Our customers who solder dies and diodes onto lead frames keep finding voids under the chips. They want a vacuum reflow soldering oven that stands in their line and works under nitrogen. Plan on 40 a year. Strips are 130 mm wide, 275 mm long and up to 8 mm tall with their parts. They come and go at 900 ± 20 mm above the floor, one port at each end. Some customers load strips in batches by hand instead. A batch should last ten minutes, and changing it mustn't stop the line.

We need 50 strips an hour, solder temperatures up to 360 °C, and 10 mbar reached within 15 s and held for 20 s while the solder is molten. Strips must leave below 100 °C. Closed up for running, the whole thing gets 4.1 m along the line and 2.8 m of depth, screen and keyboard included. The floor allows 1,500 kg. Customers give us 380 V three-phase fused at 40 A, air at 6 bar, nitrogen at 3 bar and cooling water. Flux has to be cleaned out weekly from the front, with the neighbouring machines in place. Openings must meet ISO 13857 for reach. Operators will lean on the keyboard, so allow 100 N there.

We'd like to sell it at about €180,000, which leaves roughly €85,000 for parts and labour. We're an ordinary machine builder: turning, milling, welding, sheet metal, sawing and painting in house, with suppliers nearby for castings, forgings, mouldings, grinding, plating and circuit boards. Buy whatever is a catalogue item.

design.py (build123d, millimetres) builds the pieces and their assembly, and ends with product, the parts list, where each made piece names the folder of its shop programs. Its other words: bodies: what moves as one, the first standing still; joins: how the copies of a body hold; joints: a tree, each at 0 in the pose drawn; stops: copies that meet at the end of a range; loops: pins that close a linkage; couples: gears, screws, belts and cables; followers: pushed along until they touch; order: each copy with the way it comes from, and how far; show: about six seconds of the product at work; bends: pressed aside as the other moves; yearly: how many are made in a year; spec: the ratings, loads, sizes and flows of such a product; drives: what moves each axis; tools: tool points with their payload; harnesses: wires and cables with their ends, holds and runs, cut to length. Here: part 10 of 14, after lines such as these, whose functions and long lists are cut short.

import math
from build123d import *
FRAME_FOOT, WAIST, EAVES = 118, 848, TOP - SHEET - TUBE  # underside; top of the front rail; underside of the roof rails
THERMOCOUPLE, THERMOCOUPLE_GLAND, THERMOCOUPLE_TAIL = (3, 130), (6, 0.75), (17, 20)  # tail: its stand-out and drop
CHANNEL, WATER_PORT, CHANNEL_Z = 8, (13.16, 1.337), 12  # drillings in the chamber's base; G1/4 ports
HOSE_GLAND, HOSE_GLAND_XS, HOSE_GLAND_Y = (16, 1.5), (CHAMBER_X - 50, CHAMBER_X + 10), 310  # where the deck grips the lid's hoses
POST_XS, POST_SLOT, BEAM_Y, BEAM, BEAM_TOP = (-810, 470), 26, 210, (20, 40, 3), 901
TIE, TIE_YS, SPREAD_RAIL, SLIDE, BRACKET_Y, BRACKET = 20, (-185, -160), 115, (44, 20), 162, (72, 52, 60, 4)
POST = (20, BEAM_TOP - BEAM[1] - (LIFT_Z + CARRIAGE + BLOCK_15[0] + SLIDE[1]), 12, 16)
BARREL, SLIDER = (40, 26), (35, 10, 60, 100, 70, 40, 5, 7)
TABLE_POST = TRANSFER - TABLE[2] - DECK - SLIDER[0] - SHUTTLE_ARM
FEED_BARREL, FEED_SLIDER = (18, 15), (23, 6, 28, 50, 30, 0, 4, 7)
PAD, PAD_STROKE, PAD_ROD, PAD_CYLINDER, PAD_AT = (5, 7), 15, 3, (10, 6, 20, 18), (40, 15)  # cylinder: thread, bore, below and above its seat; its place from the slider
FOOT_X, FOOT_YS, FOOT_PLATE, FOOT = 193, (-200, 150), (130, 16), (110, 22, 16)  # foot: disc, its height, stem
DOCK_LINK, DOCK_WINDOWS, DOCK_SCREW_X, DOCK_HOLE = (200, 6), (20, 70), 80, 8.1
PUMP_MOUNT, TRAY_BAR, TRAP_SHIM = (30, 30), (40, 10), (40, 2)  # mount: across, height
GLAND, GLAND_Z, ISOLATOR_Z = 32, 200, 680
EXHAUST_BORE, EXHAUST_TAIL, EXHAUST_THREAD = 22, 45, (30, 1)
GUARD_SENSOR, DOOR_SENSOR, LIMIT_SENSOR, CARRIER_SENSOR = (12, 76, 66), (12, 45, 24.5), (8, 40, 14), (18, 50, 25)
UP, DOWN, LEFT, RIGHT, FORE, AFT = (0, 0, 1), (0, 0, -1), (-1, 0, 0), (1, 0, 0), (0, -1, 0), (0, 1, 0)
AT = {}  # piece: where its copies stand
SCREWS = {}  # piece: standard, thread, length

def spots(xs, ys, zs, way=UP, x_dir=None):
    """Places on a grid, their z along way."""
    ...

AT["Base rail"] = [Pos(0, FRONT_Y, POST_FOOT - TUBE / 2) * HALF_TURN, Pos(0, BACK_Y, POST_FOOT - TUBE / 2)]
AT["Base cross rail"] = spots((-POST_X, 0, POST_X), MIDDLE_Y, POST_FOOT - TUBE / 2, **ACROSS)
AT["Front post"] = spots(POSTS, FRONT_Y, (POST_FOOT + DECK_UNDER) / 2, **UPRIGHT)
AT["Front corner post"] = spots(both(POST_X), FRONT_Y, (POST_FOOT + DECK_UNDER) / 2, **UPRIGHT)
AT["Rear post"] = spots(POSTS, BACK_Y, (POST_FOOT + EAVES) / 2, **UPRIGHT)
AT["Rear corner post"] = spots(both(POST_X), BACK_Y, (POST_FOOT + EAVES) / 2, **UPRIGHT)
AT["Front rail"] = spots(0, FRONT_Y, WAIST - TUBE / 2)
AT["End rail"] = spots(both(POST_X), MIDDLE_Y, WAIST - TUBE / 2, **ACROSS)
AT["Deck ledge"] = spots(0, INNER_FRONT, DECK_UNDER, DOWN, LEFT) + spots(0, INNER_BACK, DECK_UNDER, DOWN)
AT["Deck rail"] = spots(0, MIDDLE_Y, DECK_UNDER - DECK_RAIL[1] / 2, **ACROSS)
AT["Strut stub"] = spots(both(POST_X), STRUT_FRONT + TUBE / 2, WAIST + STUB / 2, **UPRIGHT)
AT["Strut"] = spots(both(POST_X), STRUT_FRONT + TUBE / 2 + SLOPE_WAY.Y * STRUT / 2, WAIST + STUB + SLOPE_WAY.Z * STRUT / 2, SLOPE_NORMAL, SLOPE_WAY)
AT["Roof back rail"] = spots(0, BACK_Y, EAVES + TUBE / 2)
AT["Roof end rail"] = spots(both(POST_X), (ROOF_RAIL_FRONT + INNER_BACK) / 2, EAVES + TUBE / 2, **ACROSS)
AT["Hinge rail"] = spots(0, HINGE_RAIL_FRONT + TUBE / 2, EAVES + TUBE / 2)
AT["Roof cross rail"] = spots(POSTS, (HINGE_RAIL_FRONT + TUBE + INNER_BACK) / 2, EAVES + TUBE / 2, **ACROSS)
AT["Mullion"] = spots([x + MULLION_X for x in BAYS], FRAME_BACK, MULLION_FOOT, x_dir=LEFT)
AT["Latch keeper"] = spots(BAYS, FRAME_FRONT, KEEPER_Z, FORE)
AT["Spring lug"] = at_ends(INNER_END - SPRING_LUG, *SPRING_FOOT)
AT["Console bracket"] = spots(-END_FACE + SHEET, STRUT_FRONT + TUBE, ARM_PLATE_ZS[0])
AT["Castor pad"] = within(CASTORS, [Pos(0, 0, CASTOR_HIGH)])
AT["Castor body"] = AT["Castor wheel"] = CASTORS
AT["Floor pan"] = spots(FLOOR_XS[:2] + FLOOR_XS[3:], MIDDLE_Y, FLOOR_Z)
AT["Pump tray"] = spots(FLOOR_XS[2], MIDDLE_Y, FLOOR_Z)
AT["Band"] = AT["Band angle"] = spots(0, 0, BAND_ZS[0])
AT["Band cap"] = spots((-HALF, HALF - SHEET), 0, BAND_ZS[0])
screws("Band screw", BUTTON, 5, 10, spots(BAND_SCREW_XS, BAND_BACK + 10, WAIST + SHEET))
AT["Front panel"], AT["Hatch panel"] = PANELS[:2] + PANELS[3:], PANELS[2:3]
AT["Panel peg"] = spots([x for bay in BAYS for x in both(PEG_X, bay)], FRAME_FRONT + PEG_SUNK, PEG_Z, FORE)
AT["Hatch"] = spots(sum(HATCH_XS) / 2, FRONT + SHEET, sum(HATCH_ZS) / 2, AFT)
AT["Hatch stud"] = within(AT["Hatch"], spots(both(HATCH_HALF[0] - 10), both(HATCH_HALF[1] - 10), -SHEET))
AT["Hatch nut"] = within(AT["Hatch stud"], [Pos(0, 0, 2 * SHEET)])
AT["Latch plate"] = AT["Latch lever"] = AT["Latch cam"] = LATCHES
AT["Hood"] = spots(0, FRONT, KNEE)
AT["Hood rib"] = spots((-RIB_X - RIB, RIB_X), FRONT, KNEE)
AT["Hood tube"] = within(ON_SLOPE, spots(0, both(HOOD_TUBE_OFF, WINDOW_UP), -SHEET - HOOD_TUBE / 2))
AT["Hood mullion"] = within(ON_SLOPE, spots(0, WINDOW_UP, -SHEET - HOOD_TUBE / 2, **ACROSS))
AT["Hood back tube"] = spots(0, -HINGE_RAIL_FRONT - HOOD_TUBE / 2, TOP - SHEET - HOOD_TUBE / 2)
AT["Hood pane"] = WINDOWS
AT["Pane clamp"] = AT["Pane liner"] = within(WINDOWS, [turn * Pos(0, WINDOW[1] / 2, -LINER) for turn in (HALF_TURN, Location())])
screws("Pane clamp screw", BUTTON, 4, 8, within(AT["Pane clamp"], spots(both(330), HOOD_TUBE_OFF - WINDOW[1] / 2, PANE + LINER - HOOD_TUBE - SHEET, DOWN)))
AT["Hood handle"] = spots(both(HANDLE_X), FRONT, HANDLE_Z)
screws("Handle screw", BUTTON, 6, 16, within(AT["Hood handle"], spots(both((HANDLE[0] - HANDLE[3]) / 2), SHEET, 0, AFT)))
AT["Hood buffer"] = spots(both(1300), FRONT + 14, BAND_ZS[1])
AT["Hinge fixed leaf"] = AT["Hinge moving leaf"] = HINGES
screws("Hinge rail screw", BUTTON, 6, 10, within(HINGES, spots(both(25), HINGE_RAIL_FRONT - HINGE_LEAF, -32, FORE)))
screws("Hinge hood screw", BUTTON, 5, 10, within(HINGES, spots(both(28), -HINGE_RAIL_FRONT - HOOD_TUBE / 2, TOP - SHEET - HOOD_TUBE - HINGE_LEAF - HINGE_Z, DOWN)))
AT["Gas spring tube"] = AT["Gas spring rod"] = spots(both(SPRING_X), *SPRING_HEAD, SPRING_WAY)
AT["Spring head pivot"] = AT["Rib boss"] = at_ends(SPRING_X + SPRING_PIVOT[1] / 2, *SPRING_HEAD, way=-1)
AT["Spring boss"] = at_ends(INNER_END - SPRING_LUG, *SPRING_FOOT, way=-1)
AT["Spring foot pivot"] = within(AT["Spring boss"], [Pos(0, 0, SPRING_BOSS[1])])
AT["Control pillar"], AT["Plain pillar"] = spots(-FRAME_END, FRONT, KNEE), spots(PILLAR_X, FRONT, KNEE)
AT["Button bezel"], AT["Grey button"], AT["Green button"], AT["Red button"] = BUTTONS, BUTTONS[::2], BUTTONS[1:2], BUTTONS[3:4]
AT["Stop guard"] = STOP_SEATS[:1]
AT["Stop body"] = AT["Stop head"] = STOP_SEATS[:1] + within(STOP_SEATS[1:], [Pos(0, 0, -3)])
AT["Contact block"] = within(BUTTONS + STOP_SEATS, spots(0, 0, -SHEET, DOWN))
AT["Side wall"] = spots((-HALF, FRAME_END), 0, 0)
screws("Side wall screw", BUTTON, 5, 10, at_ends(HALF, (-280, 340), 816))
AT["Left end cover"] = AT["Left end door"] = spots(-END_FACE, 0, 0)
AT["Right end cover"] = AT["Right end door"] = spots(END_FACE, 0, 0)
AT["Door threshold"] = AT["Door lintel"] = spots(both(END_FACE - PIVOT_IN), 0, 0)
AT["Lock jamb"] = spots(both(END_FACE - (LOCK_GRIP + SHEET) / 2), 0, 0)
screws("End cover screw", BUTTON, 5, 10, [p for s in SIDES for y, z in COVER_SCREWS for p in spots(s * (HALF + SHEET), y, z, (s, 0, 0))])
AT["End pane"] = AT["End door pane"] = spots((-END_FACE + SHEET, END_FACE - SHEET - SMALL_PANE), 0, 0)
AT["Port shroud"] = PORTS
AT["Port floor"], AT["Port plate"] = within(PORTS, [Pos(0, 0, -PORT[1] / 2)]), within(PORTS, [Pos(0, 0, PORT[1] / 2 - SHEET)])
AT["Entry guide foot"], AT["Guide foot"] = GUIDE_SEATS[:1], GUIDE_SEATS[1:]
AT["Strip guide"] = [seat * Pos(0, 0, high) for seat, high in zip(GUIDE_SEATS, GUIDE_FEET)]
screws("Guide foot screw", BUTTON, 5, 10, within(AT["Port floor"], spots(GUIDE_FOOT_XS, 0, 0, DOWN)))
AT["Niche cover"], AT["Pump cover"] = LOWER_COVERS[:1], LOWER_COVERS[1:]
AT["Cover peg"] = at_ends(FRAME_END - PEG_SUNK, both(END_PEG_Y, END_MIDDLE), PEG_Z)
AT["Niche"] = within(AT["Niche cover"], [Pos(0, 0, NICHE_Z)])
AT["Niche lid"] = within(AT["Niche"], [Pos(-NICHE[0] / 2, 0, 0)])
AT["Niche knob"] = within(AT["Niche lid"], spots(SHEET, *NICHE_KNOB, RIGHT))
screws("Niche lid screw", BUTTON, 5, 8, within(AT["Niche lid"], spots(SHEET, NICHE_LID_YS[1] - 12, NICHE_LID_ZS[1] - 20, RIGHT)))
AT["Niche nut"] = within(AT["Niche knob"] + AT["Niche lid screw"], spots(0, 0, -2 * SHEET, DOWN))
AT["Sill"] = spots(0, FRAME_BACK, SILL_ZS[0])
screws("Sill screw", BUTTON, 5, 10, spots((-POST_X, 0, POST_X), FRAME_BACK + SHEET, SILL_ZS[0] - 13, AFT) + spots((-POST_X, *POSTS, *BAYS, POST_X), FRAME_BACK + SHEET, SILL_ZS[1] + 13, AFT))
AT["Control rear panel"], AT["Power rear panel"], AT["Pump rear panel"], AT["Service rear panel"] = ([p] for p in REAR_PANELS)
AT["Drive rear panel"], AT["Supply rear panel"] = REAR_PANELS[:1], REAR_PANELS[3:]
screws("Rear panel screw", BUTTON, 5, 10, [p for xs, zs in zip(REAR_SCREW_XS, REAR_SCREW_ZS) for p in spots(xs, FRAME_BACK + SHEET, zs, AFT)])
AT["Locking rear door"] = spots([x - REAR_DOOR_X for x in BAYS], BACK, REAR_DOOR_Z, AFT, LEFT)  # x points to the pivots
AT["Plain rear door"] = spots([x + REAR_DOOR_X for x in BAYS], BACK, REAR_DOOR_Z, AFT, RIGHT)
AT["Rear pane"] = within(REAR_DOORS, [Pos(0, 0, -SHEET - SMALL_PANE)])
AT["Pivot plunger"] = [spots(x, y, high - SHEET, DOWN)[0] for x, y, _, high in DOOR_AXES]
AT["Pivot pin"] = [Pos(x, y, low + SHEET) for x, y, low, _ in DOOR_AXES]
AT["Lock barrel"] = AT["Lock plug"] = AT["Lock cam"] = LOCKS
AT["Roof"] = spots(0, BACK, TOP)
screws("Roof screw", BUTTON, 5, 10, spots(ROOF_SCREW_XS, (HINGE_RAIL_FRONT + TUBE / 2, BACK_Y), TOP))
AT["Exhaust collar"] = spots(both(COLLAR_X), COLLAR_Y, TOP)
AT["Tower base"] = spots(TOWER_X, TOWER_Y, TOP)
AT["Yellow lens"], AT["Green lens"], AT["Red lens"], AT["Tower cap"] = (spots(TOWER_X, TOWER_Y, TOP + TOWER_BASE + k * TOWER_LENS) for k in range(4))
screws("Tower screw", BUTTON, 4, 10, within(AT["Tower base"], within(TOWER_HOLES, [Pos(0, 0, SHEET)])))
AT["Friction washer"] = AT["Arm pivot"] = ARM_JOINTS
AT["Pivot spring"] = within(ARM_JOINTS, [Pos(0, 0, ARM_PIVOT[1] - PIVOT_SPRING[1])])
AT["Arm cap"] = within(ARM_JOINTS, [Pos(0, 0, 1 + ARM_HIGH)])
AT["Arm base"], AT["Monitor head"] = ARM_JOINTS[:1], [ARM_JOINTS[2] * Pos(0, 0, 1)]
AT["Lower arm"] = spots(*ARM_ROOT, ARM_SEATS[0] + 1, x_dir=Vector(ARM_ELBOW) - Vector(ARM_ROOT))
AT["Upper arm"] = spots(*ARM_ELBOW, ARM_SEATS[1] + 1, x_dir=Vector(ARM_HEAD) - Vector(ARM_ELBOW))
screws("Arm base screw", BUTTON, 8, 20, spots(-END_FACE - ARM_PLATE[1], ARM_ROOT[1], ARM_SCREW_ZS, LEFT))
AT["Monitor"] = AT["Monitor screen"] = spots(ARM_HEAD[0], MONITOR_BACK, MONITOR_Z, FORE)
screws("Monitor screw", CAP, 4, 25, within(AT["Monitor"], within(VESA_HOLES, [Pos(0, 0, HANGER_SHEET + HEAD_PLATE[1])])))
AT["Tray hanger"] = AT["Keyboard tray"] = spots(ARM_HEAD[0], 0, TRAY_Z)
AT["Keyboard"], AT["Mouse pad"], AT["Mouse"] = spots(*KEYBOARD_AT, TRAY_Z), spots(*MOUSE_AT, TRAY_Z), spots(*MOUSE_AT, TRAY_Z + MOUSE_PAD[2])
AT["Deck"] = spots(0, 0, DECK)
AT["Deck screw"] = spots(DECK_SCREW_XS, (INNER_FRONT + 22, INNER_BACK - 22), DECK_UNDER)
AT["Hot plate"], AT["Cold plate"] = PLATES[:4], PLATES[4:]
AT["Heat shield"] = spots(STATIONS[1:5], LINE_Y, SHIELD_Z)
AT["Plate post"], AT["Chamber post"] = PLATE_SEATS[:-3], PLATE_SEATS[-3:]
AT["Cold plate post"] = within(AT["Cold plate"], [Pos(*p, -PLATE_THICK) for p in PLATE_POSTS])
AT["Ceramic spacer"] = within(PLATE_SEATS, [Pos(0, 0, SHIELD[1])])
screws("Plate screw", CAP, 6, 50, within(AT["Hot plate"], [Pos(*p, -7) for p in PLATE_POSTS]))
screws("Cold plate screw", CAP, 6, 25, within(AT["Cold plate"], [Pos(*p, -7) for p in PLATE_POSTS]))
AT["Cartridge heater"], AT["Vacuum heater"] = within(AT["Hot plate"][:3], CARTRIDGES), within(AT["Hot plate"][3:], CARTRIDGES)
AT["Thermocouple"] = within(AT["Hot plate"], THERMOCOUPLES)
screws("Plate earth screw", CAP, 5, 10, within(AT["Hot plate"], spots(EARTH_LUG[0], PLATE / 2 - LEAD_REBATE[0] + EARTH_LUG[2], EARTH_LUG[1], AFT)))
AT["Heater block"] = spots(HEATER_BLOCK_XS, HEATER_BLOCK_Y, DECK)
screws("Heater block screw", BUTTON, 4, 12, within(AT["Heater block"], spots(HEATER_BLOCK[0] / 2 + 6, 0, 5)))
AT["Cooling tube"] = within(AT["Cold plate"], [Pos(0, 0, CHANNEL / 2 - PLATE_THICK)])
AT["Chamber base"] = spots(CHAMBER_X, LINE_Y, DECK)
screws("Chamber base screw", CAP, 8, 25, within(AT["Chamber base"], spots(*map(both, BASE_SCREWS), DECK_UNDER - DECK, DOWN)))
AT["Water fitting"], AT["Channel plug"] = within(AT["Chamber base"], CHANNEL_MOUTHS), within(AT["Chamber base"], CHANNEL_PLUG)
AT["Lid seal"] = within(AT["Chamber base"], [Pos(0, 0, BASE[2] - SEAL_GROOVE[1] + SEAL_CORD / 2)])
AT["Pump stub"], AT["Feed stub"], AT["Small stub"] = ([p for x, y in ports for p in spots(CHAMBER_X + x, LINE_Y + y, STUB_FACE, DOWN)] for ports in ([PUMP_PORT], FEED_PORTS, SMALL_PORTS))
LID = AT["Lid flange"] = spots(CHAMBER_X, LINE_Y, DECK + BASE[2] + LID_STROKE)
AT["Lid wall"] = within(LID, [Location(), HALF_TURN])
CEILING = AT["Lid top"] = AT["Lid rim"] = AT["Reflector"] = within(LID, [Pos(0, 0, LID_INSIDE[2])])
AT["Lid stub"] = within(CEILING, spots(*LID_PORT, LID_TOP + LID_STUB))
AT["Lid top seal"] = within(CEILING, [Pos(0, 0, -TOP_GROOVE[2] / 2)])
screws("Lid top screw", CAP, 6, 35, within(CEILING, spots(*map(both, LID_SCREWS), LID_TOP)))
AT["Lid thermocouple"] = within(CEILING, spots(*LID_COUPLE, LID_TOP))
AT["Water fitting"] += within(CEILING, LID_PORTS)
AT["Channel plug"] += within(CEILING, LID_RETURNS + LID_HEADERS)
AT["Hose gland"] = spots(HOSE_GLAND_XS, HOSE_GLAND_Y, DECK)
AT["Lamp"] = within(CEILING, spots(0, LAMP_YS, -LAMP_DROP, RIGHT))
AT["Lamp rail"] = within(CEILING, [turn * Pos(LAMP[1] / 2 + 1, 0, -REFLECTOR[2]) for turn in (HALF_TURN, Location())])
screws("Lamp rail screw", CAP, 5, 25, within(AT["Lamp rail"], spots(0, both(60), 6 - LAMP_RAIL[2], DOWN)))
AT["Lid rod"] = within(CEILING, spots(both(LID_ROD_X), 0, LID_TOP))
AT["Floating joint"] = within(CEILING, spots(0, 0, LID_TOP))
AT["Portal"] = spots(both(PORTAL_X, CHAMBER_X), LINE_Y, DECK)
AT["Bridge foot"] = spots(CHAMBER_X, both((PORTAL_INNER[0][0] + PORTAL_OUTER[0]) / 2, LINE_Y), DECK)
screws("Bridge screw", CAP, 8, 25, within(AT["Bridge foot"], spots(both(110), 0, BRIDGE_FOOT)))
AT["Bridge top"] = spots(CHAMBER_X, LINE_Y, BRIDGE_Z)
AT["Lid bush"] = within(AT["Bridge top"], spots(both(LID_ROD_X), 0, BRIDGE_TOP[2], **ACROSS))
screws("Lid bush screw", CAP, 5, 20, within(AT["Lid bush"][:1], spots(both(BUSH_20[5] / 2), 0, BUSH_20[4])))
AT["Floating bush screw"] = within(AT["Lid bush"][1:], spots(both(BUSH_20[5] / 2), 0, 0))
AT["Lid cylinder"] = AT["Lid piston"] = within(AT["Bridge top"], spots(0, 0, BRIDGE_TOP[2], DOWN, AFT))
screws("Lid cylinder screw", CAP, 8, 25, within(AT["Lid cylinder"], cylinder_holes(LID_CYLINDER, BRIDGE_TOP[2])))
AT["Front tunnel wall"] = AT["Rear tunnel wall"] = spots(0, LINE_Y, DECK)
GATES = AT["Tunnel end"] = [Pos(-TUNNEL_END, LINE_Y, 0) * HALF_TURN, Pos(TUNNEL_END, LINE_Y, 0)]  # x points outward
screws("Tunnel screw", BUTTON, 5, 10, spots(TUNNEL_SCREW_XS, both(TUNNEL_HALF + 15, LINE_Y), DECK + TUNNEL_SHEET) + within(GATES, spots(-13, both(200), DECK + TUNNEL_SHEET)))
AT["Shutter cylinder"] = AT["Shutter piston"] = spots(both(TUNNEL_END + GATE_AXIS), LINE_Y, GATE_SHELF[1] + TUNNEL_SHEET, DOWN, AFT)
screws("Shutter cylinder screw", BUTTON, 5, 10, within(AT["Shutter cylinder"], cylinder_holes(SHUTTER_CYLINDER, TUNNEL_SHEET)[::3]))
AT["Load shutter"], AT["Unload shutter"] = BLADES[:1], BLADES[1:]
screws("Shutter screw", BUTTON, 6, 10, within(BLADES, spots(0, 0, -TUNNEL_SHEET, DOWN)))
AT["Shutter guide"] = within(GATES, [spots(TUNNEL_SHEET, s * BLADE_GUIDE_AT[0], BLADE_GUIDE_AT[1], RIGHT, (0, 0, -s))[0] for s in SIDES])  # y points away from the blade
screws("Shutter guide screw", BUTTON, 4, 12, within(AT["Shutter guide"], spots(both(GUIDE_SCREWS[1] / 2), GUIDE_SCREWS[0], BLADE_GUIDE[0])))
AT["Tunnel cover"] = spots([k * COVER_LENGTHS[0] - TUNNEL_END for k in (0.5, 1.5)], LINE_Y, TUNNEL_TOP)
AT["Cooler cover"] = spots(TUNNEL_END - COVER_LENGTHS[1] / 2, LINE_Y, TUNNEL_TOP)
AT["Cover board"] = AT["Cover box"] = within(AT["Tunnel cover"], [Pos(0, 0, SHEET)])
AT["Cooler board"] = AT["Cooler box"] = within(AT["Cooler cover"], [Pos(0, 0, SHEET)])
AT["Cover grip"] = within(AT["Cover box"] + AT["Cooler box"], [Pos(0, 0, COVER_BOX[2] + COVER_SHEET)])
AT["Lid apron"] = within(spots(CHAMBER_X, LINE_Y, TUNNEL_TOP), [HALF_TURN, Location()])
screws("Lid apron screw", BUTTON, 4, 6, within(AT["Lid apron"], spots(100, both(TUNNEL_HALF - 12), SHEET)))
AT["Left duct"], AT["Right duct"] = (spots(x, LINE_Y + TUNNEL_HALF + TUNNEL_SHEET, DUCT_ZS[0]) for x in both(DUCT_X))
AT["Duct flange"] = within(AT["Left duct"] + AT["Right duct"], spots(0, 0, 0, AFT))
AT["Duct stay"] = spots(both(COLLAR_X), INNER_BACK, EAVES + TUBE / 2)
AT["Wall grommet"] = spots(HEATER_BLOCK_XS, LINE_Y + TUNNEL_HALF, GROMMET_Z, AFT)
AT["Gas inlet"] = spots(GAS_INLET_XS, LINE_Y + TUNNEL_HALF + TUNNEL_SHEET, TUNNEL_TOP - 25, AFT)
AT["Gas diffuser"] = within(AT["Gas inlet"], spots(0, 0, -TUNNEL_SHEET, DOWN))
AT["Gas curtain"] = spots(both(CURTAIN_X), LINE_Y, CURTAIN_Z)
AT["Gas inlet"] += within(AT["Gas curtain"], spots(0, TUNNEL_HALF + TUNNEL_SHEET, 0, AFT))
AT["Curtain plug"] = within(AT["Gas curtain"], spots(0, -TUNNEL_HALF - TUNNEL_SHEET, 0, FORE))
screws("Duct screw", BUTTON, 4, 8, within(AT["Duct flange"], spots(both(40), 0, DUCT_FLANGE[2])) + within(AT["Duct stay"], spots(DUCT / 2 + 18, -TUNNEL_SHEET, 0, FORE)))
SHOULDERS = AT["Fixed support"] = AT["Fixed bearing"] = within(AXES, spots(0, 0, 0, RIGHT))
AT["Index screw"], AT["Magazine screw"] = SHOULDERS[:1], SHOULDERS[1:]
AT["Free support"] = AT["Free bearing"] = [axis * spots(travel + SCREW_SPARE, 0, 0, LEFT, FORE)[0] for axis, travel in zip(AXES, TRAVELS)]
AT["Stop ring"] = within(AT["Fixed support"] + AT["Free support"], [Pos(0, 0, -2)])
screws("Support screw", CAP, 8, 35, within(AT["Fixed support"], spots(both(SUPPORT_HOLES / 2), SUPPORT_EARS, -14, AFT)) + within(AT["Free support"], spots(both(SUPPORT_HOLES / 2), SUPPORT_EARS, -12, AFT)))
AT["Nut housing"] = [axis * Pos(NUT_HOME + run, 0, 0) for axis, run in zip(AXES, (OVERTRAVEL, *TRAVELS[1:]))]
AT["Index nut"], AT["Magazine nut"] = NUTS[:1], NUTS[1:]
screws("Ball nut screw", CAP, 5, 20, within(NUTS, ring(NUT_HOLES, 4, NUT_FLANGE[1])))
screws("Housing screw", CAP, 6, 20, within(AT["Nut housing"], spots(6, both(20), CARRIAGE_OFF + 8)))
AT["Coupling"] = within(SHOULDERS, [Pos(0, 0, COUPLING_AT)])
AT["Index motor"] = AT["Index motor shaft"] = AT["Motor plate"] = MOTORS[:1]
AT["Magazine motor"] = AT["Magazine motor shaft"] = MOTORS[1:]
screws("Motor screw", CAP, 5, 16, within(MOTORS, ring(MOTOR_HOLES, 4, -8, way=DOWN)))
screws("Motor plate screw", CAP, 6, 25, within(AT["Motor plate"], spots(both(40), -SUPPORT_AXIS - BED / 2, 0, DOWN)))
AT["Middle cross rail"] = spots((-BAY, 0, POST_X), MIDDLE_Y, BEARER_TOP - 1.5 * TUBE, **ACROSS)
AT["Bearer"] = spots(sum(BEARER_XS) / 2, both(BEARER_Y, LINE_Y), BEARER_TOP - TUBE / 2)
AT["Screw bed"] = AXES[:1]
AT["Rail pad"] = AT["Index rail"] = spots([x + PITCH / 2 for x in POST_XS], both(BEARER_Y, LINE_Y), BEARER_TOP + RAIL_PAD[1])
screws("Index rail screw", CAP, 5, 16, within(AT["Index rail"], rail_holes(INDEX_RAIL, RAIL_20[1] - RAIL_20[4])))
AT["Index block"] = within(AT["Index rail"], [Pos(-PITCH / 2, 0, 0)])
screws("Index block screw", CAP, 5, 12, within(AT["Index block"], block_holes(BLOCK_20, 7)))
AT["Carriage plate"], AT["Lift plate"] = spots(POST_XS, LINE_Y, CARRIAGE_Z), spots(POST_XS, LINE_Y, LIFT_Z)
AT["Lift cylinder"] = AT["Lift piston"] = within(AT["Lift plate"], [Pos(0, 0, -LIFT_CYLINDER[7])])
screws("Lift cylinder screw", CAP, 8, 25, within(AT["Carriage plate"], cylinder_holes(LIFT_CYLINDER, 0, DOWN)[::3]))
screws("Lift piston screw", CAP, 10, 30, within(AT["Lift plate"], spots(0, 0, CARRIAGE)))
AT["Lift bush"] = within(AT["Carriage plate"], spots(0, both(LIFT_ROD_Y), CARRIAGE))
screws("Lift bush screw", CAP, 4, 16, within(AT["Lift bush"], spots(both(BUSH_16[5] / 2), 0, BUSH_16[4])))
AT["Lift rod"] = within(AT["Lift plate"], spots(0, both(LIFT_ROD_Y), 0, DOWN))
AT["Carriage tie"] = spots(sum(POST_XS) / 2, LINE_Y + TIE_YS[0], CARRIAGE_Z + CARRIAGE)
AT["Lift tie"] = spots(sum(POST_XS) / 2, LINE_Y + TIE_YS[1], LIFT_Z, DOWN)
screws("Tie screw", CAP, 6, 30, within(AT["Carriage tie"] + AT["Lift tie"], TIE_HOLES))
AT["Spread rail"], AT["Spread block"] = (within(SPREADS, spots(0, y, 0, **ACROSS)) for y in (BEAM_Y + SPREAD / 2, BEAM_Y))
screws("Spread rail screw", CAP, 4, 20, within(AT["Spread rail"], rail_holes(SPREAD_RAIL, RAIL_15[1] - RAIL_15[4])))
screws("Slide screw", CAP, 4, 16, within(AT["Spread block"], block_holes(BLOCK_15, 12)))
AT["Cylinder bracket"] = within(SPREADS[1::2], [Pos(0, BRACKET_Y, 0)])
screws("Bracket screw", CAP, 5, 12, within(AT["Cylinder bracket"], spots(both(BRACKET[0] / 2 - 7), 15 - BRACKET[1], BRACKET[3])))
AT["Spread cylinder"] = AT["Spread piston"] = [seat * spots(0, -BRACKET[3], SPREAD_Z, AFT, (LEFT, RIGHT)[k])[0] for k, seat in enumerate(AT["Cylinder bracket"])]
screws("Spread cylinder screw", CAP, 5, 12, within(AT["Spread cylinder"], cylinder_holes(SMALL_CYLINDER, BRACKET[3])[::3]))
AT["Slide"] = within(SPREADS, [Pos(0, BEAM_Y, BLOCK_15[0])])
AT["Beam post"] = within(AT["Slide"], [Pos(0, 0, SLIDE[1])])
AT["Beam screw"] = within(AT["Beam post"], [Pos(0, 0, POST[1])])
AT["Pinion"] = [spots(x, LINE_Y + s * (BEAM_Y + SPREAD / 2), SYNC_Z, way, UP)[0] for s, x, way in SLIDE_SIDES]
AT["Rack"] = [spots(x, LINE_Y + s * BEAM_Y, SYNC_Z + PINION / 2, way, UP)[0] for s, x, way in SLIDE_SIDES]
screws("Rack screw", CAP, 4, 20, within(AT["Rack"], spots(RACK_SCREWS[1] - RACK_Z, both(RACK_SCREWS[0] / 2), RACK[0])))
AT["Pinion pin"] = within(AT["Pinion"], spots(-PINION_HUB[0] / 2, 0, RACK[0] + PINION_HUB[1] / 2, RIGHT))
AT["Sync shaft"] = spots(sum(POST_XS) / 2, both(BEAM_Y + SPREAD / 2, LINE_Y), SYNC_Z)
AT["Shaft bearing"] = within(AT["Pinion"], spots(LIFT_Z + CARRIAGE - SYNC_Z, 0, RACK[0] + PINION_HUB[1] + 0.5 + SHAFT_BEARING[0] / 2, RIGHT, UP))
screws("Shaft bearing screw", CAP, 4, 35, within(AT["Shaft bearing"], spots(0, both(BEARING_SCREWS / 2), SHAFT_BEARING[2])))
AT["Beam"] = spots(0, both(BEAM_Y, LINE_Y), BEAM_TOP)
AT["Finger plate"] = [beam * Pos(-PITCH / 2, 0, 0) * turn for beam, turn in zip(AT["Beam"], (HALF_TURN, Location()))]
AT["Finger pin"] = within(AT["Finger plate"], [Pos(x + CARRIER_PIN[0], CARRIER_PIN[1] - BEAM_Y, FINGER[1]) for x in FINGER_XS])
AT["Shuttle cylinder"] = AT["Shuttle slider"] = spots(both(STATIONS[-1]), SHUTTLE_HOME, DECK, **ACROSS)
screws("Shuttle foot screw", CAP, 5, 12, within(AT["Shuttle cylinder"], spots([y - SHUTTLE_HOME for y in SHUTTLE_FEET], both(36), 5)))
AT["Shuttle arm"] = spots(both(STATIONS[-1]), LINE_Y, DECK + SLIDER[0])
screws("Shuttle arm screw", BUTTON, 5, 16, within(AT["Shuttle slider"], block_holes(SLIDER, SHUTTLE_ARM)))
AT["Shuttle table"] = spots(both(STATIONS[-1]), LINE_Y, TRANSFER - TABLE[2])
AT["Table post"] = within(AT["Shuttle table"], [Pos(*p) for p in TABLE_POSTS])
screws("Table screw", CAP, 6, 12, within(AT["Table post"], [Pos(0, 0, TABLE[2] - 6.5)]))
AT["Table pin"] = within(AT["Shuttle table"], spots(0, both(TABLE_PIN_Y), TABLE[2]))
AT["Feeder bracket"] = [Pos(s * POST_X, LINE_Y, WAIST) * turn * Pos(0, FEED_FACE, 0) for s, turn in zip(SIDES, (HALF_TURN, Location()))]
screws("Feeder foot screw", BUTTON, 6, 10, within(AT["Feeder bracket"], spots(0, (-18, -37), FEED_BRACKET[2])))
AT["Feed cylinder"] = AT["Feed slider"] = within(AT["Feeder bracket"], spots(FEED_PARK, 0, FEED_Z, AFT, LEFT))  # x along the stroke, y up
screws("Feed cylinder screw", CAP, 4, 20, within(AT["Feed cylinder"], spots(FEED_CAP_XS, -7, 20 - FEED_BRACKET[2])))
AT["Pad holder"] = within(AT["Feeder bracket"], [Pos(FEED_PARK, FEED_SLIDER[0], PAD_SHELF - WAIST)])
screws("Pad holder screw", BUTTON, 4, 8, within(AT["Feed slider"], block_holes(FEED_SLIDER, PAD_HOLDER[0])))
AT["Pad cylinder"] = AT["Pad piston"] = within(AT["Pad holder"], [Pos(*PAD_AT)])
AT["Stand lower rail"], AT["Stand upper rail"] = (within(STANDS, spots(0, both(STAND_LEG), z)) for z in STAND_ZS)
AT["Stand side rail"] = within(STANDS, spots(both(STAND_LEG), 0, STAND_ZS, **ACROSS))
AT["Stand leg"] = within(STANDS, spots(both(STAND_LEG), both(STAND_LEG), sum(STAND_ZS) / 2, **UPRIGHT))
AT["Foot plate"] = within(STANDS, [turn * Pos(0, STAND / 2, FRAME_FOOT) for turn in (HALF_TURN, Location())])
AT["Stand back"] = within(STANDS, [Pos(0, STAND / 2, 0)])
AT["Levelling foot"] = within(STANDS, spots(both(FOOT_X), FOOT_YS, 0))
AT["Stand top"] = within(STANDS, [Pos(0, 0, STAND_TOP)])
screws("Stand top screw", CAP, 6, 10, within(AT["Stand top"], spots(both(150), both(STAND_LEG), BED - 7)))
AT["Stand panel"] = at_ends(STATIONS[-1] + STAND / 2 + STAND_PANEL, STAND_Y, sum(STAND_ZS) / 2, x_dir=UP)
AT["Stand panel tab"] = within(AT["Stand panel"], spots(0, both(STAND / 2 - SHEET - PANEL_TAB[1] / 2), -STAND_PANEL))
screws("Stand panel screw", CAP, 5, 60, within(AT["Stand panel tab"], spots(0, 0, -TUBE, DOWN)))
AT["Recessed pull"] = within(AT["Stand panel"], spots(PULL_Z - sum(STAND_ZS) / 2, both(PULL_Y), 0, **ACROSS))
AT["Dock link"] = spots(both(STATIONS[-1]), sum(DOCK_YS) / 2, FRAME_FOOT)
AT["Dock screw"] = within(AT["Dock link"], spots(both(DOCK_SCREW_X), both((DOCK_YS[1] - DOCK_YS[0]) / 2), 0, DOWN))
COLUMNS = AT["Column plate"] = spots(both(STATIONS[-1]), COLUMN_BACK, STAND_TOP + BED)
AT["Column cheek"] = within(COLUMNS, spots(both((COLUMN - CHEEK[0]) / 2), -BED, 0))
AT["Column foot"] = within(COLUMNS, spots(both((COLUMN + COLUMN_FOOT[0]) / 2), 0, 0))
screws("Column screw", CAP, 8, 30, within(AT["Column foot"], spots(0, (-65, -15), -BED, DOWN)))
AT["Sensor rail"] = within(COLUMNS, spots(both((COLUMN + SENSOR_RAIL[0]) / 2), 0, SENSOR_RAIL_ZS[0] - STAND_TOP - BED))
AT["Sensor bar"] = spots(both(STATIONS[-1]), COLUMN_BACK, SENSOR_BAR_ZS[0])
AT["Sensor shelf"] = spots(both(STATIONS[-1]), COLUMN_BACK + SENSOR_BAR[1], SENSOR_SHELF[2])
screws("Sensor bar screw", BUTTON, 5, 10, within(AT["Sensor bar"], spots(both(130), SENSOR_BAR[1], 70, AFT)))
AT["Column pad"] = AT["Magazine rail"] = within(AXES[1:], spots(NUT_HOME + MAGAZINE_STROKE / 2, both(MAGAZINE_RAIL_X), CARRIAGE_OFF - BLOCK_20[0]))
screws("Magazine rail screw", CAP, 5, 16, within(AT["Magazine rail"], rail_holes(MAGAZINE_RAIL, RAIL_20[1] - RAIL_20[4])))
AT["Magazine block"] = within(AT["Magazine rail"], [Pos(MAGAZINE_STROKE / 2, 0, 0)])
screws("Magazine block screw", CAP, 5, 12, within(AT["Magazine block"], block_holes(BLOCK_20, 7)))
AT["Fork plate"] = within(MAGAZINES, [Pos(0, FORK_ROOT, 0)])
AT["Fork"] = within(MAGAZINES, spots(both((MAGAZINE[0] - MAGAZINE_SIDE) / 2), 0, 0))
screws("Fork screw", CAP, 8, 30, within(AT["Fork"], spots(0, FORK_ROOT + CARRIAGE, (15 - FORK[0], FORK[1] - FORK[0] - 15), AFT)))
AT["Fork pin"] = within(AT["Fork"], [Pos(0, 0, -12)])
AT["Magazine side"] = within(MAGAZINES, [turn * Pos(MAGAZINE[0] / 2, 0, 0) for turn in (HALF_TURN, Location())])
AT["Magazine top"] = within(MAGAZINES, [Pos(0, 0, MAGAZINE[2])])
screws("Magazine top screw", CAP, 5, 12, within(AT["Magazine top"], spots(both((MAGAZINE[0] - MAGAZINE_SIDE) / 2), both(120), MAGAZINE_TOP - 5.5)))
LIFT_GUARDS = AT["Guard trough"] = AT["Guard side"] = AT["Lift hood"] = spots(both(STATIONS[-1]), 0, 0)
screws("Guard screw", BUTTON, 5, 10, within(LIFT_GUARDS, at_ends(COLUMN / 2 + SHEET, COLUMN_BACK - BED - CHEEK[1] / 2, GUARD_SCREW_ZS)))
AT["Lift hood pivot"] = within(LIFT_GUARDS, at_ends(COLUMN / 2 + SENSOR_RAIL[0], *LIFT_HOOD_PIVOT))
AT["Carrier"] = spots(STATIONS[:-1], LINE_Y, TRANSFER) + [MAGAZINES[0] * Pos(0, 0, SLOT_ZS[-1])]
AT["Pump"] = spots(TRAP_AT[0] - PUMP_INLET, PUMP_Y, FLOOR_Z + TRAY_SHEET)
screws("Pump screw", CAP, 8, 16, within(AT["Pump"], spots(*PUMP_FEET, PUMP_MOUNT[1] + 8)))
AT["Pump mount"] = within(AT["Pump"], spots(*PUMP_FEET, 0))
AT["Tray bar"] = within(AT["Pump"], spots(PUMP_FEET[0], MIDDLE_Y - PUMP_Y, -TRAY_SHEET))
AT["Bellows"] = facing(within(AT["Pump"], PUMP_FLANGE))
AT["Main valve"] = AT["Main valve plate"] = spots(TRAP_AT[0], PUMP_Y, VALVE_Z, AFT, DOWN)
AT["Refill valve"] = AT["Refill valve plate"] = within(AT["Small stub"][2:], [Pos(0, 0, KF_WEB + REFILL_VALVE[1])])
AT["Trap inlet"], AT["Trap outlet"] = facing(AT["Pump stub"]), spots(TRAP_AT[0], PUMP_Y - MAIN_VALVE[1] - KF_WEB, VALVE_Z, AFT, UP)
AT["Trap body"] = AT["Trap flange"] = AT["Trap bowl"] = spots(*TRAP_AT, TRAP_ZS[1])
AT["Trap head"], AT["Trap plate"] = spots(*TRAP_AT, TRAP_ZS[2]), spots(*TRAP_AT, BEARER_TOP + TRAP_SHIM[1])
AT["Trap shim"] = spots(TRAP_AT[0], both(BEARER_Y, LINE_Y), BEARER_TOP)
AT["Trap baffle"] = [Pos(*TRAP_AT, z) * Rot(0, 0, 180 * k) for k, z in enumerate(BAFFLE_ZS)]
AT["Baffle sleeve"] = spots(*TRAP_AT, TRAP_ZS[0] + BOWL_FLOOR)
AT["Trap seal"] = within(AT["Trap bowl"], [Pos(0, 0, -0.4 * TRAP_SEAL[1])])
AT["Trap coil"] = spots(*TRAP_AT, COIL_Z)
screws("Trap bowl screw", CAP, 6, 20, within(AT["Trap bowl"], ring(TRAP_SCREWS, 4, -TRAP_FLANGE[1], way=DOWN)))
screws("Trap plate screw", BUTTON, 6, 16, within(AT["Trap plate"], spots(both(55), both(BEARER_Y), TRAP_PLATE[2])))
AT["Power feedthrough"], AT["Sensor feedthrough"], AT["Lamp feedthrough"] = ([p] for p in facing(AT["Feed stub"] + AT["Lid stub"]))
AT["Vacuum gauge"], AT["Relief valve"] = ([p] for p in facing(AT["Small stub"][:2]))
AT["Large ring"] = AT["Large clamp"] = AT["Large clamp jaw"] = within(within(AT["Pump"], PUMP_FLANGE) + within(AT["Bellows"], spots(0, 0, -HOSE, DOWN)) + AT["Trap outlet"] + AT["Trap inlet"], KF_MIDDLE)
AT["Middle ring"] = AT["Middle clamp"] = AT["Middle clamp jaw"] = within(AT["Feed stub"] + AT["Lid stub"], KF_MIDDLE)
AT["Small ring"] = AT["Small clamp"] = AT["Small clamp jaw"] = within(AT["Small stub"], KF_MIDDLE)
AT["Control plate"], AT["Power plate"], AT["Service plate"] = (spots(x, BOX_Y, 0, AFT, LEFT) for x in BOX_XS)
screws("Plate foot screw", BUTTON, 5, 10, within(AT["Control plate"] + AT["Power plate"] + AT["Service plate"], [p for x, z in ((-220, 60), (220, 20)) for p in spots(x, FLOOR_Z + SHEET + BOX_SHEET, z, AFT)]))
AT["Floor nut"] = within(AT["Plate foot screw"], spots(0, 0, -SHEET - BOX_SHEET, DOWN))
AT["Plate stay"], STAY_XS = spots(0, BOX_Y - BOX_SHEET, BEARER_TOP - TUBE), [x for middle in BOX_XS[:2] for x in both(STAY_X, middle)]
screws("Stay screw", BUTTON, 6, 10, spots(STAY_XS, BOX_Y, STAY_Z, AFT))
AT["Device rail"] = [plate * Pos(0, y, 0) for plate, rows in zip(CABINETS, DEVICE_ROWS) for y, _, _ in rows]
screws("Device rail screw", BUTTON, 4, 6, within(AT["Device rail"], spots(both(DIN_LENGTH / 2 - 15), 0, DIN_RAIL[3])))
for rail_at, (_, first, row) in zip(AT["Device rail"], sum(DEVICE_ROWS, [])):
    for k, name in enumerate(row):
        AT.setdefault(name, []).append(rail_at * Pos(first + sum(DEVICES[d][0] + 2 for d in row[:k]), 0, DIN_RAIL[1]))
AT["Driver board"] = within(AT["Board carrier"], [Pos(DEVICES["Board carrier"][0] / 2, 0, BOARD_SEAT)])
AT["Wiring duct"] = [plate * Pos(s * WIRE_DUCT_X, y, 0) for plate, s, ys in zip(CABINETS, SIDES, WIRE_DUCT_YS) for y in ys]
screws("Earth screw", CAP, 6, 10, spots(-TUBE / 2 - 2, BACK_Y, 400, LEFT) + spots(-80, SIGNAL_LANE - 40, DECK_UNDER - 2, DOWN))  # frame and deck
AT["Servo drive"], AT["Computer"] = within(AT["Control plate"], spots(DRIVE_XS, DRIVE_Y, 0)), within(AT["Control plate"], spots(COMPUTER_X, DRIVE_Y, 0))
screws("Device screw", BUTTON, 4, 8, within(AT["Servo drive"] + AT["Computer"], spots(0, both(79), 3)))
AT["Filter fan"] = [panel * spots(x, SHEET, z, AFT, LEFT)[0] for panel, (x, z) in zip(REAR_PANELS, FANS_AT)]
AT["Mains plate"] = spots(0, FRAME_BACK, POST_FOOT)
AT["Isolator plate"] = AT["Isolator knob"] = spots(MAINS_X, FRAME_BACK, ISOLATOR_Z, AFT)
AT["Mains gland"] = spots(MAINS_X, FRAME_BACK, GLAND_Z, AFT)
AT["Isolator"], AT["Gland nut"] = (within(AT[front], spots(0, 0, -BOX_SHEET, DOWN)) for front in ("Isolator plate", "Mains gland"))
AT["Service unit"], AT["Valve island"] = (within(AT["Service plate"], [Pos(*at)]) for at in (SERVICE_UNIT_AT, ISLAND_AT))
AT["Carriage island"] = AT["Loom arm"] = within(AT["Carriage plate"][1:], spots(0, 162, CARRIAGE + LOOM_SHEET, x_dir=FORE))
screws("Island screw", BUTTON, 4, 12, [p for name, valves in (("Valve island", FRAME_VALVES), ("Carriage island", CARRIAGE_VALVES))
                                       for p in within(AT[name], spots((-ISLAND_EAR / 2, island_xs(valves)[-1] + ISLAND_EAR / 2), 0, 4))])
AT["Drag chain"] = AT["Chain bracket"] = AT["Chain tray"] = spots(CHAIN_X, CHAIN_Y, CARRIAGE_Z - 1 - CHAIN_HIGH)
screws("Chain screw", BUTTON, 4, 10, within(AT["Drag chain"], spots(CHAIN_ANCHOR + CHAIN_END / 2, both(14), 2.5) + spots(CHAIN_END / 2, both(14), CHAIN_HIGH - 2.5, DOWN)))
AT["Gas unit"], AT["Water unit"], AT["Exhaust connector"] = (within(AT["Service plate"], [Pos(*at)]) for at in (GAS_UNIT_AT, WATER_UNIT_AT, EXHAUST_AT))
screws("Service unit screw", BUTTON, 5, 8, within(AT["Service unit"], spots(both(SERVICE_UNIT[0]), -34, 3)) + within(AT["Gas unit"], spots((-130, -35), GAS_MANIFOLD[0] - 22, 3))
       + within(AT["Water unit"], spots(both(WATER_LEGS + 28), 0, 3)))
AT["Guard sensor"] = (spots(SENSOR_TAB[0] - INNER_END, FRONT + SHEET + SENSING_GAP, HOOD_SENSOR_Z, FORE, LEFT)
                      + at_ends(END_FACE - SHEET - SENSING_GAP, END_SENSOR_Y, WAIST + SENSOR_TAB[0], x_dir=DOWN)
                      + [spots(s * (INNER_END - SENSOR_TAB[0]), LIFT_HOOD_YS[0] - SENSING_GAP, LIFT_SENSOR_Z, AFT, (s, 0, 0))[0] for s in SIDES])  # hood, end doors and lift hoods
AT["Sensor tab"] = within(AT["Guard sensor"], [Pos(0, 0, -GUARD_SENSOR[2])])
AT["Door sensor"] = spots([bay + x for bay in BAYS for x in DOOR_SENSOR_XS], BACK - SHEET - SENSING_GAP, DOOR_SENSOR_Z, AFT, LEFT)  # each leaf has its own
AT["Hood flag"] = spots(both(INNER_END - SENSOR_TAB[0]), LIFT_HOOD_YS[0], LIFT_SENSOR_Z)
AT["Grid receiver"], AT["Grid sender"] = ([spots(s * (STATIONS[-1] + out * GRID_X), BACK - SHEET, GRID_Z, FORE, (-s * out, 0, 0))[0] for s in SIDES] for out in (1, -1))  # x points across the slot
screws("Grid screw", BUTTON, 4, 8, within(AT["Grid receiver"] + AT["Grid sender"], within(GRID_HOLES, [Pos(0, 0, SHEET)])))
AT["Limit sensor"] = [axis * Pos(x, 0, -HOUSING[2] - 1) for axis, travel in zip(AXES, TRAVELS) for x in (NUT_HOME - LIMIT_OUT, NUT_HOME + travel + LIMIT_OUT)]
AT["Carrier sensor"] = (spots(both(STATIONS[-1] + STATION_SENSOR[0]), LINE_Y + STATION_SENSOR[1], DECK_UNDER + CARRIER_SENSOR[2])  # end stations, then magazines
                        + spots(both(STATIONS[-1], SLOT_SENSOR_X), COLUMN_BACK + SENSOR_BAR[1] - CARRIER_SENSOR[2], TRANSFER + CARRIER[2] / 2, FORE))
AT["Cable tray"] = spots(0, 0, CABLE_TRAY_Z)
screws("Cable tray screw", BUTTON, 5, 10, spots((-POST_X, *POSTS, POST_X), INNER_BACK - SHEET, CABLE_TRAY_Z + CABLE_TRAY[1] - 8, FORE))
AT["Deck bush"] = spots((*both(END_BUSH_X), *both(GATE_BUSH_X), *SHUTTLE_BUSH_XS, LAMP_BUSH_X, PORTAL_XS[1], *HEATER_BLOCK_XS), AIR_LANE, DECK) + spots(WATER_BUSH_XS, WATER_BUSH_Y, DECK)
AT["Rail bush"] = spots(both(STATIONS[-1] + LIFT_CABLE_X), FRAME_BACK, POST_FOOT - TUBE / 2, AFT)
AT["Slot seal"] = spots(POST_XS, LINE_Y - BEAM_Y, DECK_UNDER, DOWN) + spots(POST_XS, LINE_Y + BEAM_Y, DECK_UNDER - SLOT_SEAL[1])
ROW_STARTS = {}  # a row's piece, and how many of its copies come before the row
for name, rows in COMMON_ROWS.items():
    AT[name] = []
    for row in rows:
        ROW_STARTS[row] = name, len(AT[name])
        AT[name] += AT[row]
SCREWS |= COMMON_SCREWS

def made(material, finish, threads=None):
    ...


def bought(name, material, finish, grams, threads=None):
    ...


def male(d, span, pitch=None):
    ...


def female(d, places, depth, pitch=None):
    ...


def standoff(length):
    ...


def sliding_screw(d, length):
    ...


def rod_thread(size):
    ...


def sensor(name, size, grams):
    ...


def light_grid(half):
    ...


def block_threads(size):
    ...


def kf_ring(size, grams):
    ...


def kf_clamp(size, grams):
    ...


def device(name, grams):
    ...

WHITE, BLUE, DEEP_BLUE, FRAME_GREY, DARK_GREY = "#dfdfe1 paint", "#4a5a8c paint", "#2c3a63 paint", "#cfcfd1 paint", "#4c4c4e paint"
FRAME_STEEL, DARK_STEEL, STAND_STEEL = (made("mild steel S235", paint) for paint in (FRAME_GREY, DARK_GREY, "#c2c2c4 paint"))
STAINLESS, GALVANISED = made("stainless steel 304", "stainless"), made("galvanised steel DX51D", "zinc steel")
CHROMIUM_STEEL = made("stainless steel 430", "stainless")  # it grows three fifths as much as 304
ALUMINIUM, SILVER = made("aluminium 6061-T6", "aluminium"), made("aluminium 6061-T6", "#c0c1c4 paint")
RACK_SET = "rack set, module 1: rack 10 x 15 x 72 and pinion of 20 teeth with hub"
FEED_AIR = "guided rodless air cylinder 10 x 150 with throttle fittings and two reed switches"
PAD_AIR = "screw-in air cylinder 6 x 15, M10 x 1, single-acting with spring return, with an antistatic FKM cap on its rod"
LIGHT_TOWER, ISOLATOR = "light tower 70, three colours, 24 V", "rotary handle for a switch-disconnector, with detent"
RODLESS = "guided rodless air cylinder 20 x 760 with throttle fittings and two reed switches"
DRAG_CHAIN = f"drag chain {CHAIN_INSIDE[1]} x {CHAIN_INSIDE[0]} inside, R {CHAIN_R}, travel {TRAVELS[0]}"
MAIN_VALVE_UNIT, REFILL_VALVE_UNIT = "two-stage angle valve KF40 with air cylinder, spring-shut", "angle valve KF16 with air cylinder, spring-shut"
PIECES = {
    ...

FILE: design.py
    "Slide": made("aluminium 6061-T6", "aluminium", female(POST[2], spots(0, 0, SLIDE[1]), SLIDE[1])),
    "Rack": bought(RACK_SET, "steel C45", "blackened steel", 76),
    "Pinion": bought(RACK_SET, "steel C45", "blackened steel", 26),
    "Pinion pin": bought("spring pin ISO 8752 3 x 16", "spring steel", "blackened steel", 0.6),
    "Sync shaft": made("steel C45", "blackened steel"),
    "Shaft bearing": made("phosphor bronze", "bronze"),
    "Beam post": made("stainless steel 304", "stainless", rod_thread(POST)),
    "Beam": CHROMIUM_STEEL,
    "Finger plate": CHROMIUM_STEEL,
    "Finger pin": bought("locating pin with cone head 6, shank 3 x 3", "stainless steel 304", "stainless", 0.7),
    "Beam screw": sliding_screw(6, BEAM[2]),
    "Shuttle cylinder": bought(RODLESS, "aluminium", "aluminium", 2700),
    "Shuttle slider": bought(RODLESS, "aluminium", "aluminium", 350, block_threads(SLIDER)),
    "Shuttle arm": ALUMINIUM,
    "Table post": standoff(TABLE_POST),
    "Table pin": bought("locating pin with cone head 6, knurled shank 4 x 8", "stainless steel 304", "stainless", 1.3),
    "Feeder bracket": made("mild steel S235", "zinc steel"),
    "Feed cylinder": bought(FEED_AIR, "aluminium", "aluminium", 210),
    "Feed slider": bought(FEED_AIR, "aluminium", "aluminium", 45, block_threads(FEED_SLIDER)),
    "Pad holder": made("mild steel S235", "zinc steel"),
    "Pad cylinder": bought(PAD_AIR, "brass", "nickel", 22, male(PAD_CYLINDER[0], (-PAD_CYLINDER[2], 0), 1)),
    "Pad piston": bought(PAD_AIR, "stainless steel 304", "stainless", 3),
    "Shuttle table": ALUMINIUM,
    "Stand lower rail": STAND_STEEL,
    "Stand upper rail": STAND_STEEL,
    "Stand side rail": STAND_STEEL,
    "Stand leg": STAND_STEEL,
    "Stand back": DARK_STEEL,
    "Foot plate": DARK_STEEL,
    "Levelling foot": bought("levelling foot 110, M16 with lock nut", "steel", "#3a3a3c paint", 620, male(FOOT[2], (FRAME_FOOT - FOOT_PLATE[1], FRAME_FOOT - 1))),
    "Stand top": made("aluminium 6061-T6", DARK_GREY),
    "Stand panel": made("steel DC01", WHITE),
    "Stand panel tab": made("mild steel S235", WHITE),
    "Recessed pull": bought("snap-in recessed pull 120 x 50", "ABS", "#b4b5b8 plastic", 30),
    "Dock link": DARK_STEEL,
    "Dock screw": sliding_screw(6, DOCK_LINK[1]),
    "Column plate": DARK_STEEL,
    "Column cheek": DARK_STEEL,
    "Column foot": DARK_STEEL,
    "Column pad": DARK_STEEL,
    "Sensor rail": DARK_STEEL,
    "Sensor bar": STAND_STEEL,
    "Sensor shelf": STAND_STEEL,
    "Fork plate": ALUMINIUM,
    "Fork": ALUMINIUM,
    "Fork pin": {"bought": "ISO2338 6x20"},
    "Magazine side": ALUMINIUM,
    "Magazine top": ALUMINIUM,
    "Guard trough": made("steel DC01", DARK_GREY),
    "Guard side": made("steel DC01", DARK_GREY),
    "Lift hood": made("aluminium 5052-H32", DARK_GREY),
    "Lift hood pivot": sliding_screw(6, 3),
    "Hood flag": GALVANISED,
    "Large ring": kf_ring(40, 22),
    "Middle ring": kf_ring(25, 12),
    "Small ring": kf_ring(16, 7),
    "Large clamp": kf_clamp(40, 47),
    "Large clamp jaw": kf_clamp(40, 33),
    "Middle clamp": kf_clamp(25, 37),
    "Middle clamp jaw": kf_clamp(25, 23),
    "Small clamp": kf_clamp(16, 31),
    "Small clamp jaw": kf_clamp(16, 17),
    "Pump": bought("rotary vane vacuum pump 40 m3/h with mist filter, KF40, 380 V 1.1 kW", "cast iron", "#77808a paint", 69300),
    "Pump mount": bought("anti-vibration mount 30 x 30, M8 male and female, 70 N/mm", "steel", "black rubber", 45, male(8, (-12, 0)) + female(8, spots(0, 0, PUMP_MOUNT[1]), 10)),
    "Power feedthrough": bought("power feedthrough KF25, 2 poles and earth, 15 A, potted on the vacuum side", "stainless steel 304", "stainless", 120),
    "Sensor feedthrough": bought("thermocouple feedthrough KF25, 2 pairs, type K", "stainless steel 304", "stainless", 120),
    "Lamp feedthrough": bought("power feedthrough KF25, 2 poles and earth, 15 A, potted on the vacuum side", "stainless steel 304", "stainless", 120),
    "Vacuum gauge": bought("Pirani gauge KF16, 24 V", "stainless steel 304", "stainless", 110),
    "Relief valve": bought("relief valve KF16, opens at 0.1 bar", "stainless steel 304", "stainless", 90),
    "Bellows": bought("corrugated vacuum hose KF40, 100 long", "stainless steel 304", "stainless", 121),
    "Main valve": bought(MAIN_VALVE_UNIT, "aluminium", "aluminium", 1100),
    "Refill valve": bought(REFILL_VALVE_UNIT, "aluminium", "aluminium", 280),
    "Main valve plate": bought(MAIN_VALVE_UNIT, "stainless steel 304", "stainless", 210),
    "Refill valve plate": bought(REFILL_VALVE_UNIT, "stainless steel 304", "stainless", 35),
    "Trap inlet": STAINLESS,
    "Trap outlet": STAINLESS,
    "Trap body": STAINLESS,
    "Trap head": STAINLESS,
    "Trap baffle": STAINLESS,
    "Baffle sleeve": STAINLESS,
    "Trap flange": STAINLESS,
    "Trap bowl": ALUMINIUM,
    "Trap seal": {"bought": "ORING 130x3", "material": "rubber FKM"},
    "Trap plate": STAINLESS,
    "Trap shim": STAINLESS,
    "Control plate": GALVANISED,
    "Power plate": GALVANISED,
    "Service plate": GALVANISED,
    "Plate stay": FRAME_STEEL,
    "Device rail": bought("top-hat rail 35 x 7.5, 480 long", "steel", "zinc steel", 150),
    "Power supply": device("power supply 230 V to 24 V 10 A", 950),
    "Controller": device("PLC CPU with three bus ports, 14 in, 2 analogue in, 24 V", 520),
    "Signal module": device("PLC input and output module, 11 in, 11 out, 24 V", 310),
    "Thermocouple module": device("PLC thermocouple module, 8 in, 24 V", 220),
    "Safety relay": device("configurable safety relay, seven two-channel inputs, ten outputs, 24 V", 480),
    "Main breaker": device("circuit breaker, 3 poles, C40", 360),
    "Zone breakers": device("six circuit breakers, 1 pole, B16, on a three-phase busbar", 720),
    "Contactor": device("contactor, 3 poles, 40 A, coil 24 V", 950),
    "Pump starter": device("motor starter 1.1 kW with overload trip, coil 24 V", 700),
    "Heater relay": device("solid-state relay on a heat sink, 25 A 230 V, input 24 V", 380),
    "Terminal row": device("row of 42 terminals with bridges, earth terminals and end stops", 420),
    "Servo drive": bought("servo drive 400 W, 230 V", "PC", "dark grey plastic", 900),
    "Computer": bought("fanless industrial computer, 24 V 40 W", "aluminium", "black paint", 1800),

    "Filter fan": bought("snap-in fan with filter and finger guard, 204 square, 105 m3/h, 230 V 19 W", "abs v0", "light grey plastic", 1300),
    "Isolator plate": bought(ISOLATOR, "PA6", "#f2cf2a plastic", 40, male(22, (-14, 0), 1.5)),
    "Isolator knob": bought(ISOLATOR, "PA6", "#e03135 plastic", 25),
    "Isolator": bought("switch-disconnector, 3 poles, 40 A, on a ring nut M22 x 1.5", "PA6", "dark grey plastic", 220, female(22, spots(0, 0, 0, DOWN), 14, 1.5)),
    "Mains gland": bought("cable gland M32 x 1.5", "PA6", "black plastic", 35, male(GLAND, (-12, 0), 1.5)),
    "Gland nut": bought("lock nut M32 x 1.5", "PA6", "black plastic", 6, female(GLAND, spots(0, 0, 7), 7, 1.5)),
    "Arm cap": bought("push-in cover cap for a bore of 34", "TPE", "#c0c1c4 plastic", 2),
    "Service unit": bought("air service unit G1/4 on brackets: shut-off valve, filter-regulator, gauge, dump valve 24 V 2 W, pressure switch", "aluminium", "#b9babc paint", 950),
    "Valve island": bought("valve island with bus node, five 5/2, three double 3/2 and, in safe voltage zones, two 5/3 valves, 16 inputs, 24 V 11 W", "aluminium", "#b9babc paint", 1450),
    "Carriage island": bought("valve island with bus node, four 5/3 valves, 4 inputs, 24 V 4 W", "aluminium", "#b9babc paint", 640),
    "Drag chain": bought(DRAG_CHAIN, "PA6-GF30", "black plastic", 190),
    "Chain bracket": bought(DRAG_CHAIN, "PA6-GF30", "black plastic", 16),
    "Chain tray": FRAME_STEEL,
    "Guard sensor": sensor("inductive safety interlock switch M12 x 76 with socket M8, two channels, 24 V", GUARD_SENSOR, 45),
    "Door sensor": sensor("inductive safety interlock switch M12 x 45 with socket M8, two channels, 24 V", DOOR_SENSOR, 30),
    "Limit sensor": sensor("inductive sensor M8, flush, 2 mm on all metals, PNP 24 V, plug M8", LIMIT_SENSOR, 12),
    "Carrier sensor": sensor("photoelectric sensor M18 with background suppression, class 1 laser spot 1.2, 20 to 200 mm on 6% black, PNP 24 V, plug M8", CARRIER_SENSOR, 55),
    "Sensor tab": FRAME_STEEL,
    "Grid receiver": light_grid("receiver with two outputs"),
    "Grid sender": light_grid("sender"),
    "Cable tray": GALVANISED,
    "Deck bush": bought("push-in cable bush 24 x 30 x 13", "PA6", "black plastic", 5),
    "Hose gland": bought("cable gland M16 x 1.5 for 8", "brass", "nickel", 20, male(HOSE_GLAND[0], (-10, 0), HOSE_GLAND[1])),
    "Rail bush": bought("push-in cable bush 24 x 30 x 53", "PA6", "black plastic", 16),
    "Slot seal": {**made("silicone", "#b5482f rubber"), "flexible": True},
    "Thermocouple": bought("duplex sheathed thermocouple type K, 3 x 180, with gland M6 x 0.75 and socket", "stainless steel 304", "stainless", 15, male(THERMOCOUPLE_GLAND[0], (-6, 0), THERMOCOUPLE_GLAND[1])),
    "Lid thermocouple": bought("duplex sheathed thermocouple type K, 3 x 100, with vacuum-tight gland M6 x 0.75 and socket", "stainless steel 304", "stainless", 15, male(THERMOCOUPLE_GLAND[0], (-6, 0), THERMOCOUPLE_GLAND[1])),
    "Heater block": bought("ceramic terminal block, two poles of five ways and earth, 230 V 25 A", "ceramic", "white ceramic", 76),
    "Cooling tube": made("copper", "copper"),
    "Trap coil": made("copper", "copper"),
    "Water fitting": bought("push-in fitting G1/4 for hose 8, FKM seals", "stainless steel 304", "stainless", 20, male(WATER_PORT[0], (-8, 0), WATER_PORT[1])),
    "Gas inlet": bought("push-in fitting M10 x 1 for hose 6, FKM seals", "stainless steel 304", "stainless", 12, male(10, (-8, 0), 1)),
    "Gas diffuser": bought("sintered gas diffuser 14 x 45 with socket M10 x 1", "stainless steel 316", "stainless", 22, female(10, spots(0, 0, 0, DOWN), 8, 1)),
    "Gas curtain": STAINLESS,
    "Curtain plug": bought("screw plug DIN 908 M10 x 1", "stainless steel 304", "stainless", 8, male(10, (-8, 0), 1)),
    "Wall grommet": bought("silicone grommet 25 x 19 for a 2 mm panel", "silicone", "red rubber", 4),
    "Loom arm": STAINLESS,
    "Gas unit": bought("gas regulator G1/4 with gauge, solenoid valve 24 V 3 W and five flow meters of 75 l/min", "aluminium", "#b9babc paint", 1500),
    "Water unit": bought("cooling water valve G1/2 with strainer, 24 V 5 W, and flow switch", "brass", "brass", 1400),
    "Exhaust connector": bought("bulkhead connector M30 x 1, 150 long, hose tail 25 to KF25", "stainless steel 304", "stainless", 330, male(EXHAUST_THREAD[0], (-8, 0), EXHAUST_THREAD[1])),
    "Limit controller": device("overtemperature cut-out, six type K inputs, latching contact, 24 V", 200),
    "Control breaker": device("circuit breaker, 1 pole, C6", 120),
    "Board carrier": device("rail carrier for a board of 160 x 72", 110),
    "Driver board": made("FR4", "green plastic"),
    "Wiring duct": bought("slotted wiring duct 30 x 60 with cover and rivets, 400 long", "PVC", "grey plastic", 120),
    **{name: {"bought": f"{standard} M{d}x{length}"} for name, (standard, d, length) in SCREWS.items() if name not in ROW_STARTS},
    "Trap plate screw": bought("flanged button head screw M6 x 16", "stainless steel 304", "stainless", 5, male(6, (-16, 0))),
    "Plate earth screw": bought("vented earth screw M5 x 10 with conical spring washer", "stainless steel 304", "stainless", 3, male(5, (-10, 0))),
}
SAME_SHAPE = {"Middle cross rail": "Base cross rail", "Lift tie": "Carriage tie", "Unload shutter": "Load shutter"}

# ---- Product: bodies and joints
def every(*names):
    return [f"{piece}-{start + k + 1}" for name in names for piece, start in [ROW_STARTS.get(name, (name, 0))] for k in range(len(AT[name]))]


def share(k, parts, *names):
    """Of each piece's copies, split into equal parts, those of part k."""
    return [copy for name in names for copy in every(name)[k * len(AT[name]) // parts:(k + 1) * len(AT[name]) // parts]]


def nth(k, *names):
    return [every(name)[k] for name in names]


BODIES, JOINTS, STOPS, LOOPS, COUPLES, DRIVES = {"frame": []}, [], [], [], [], []
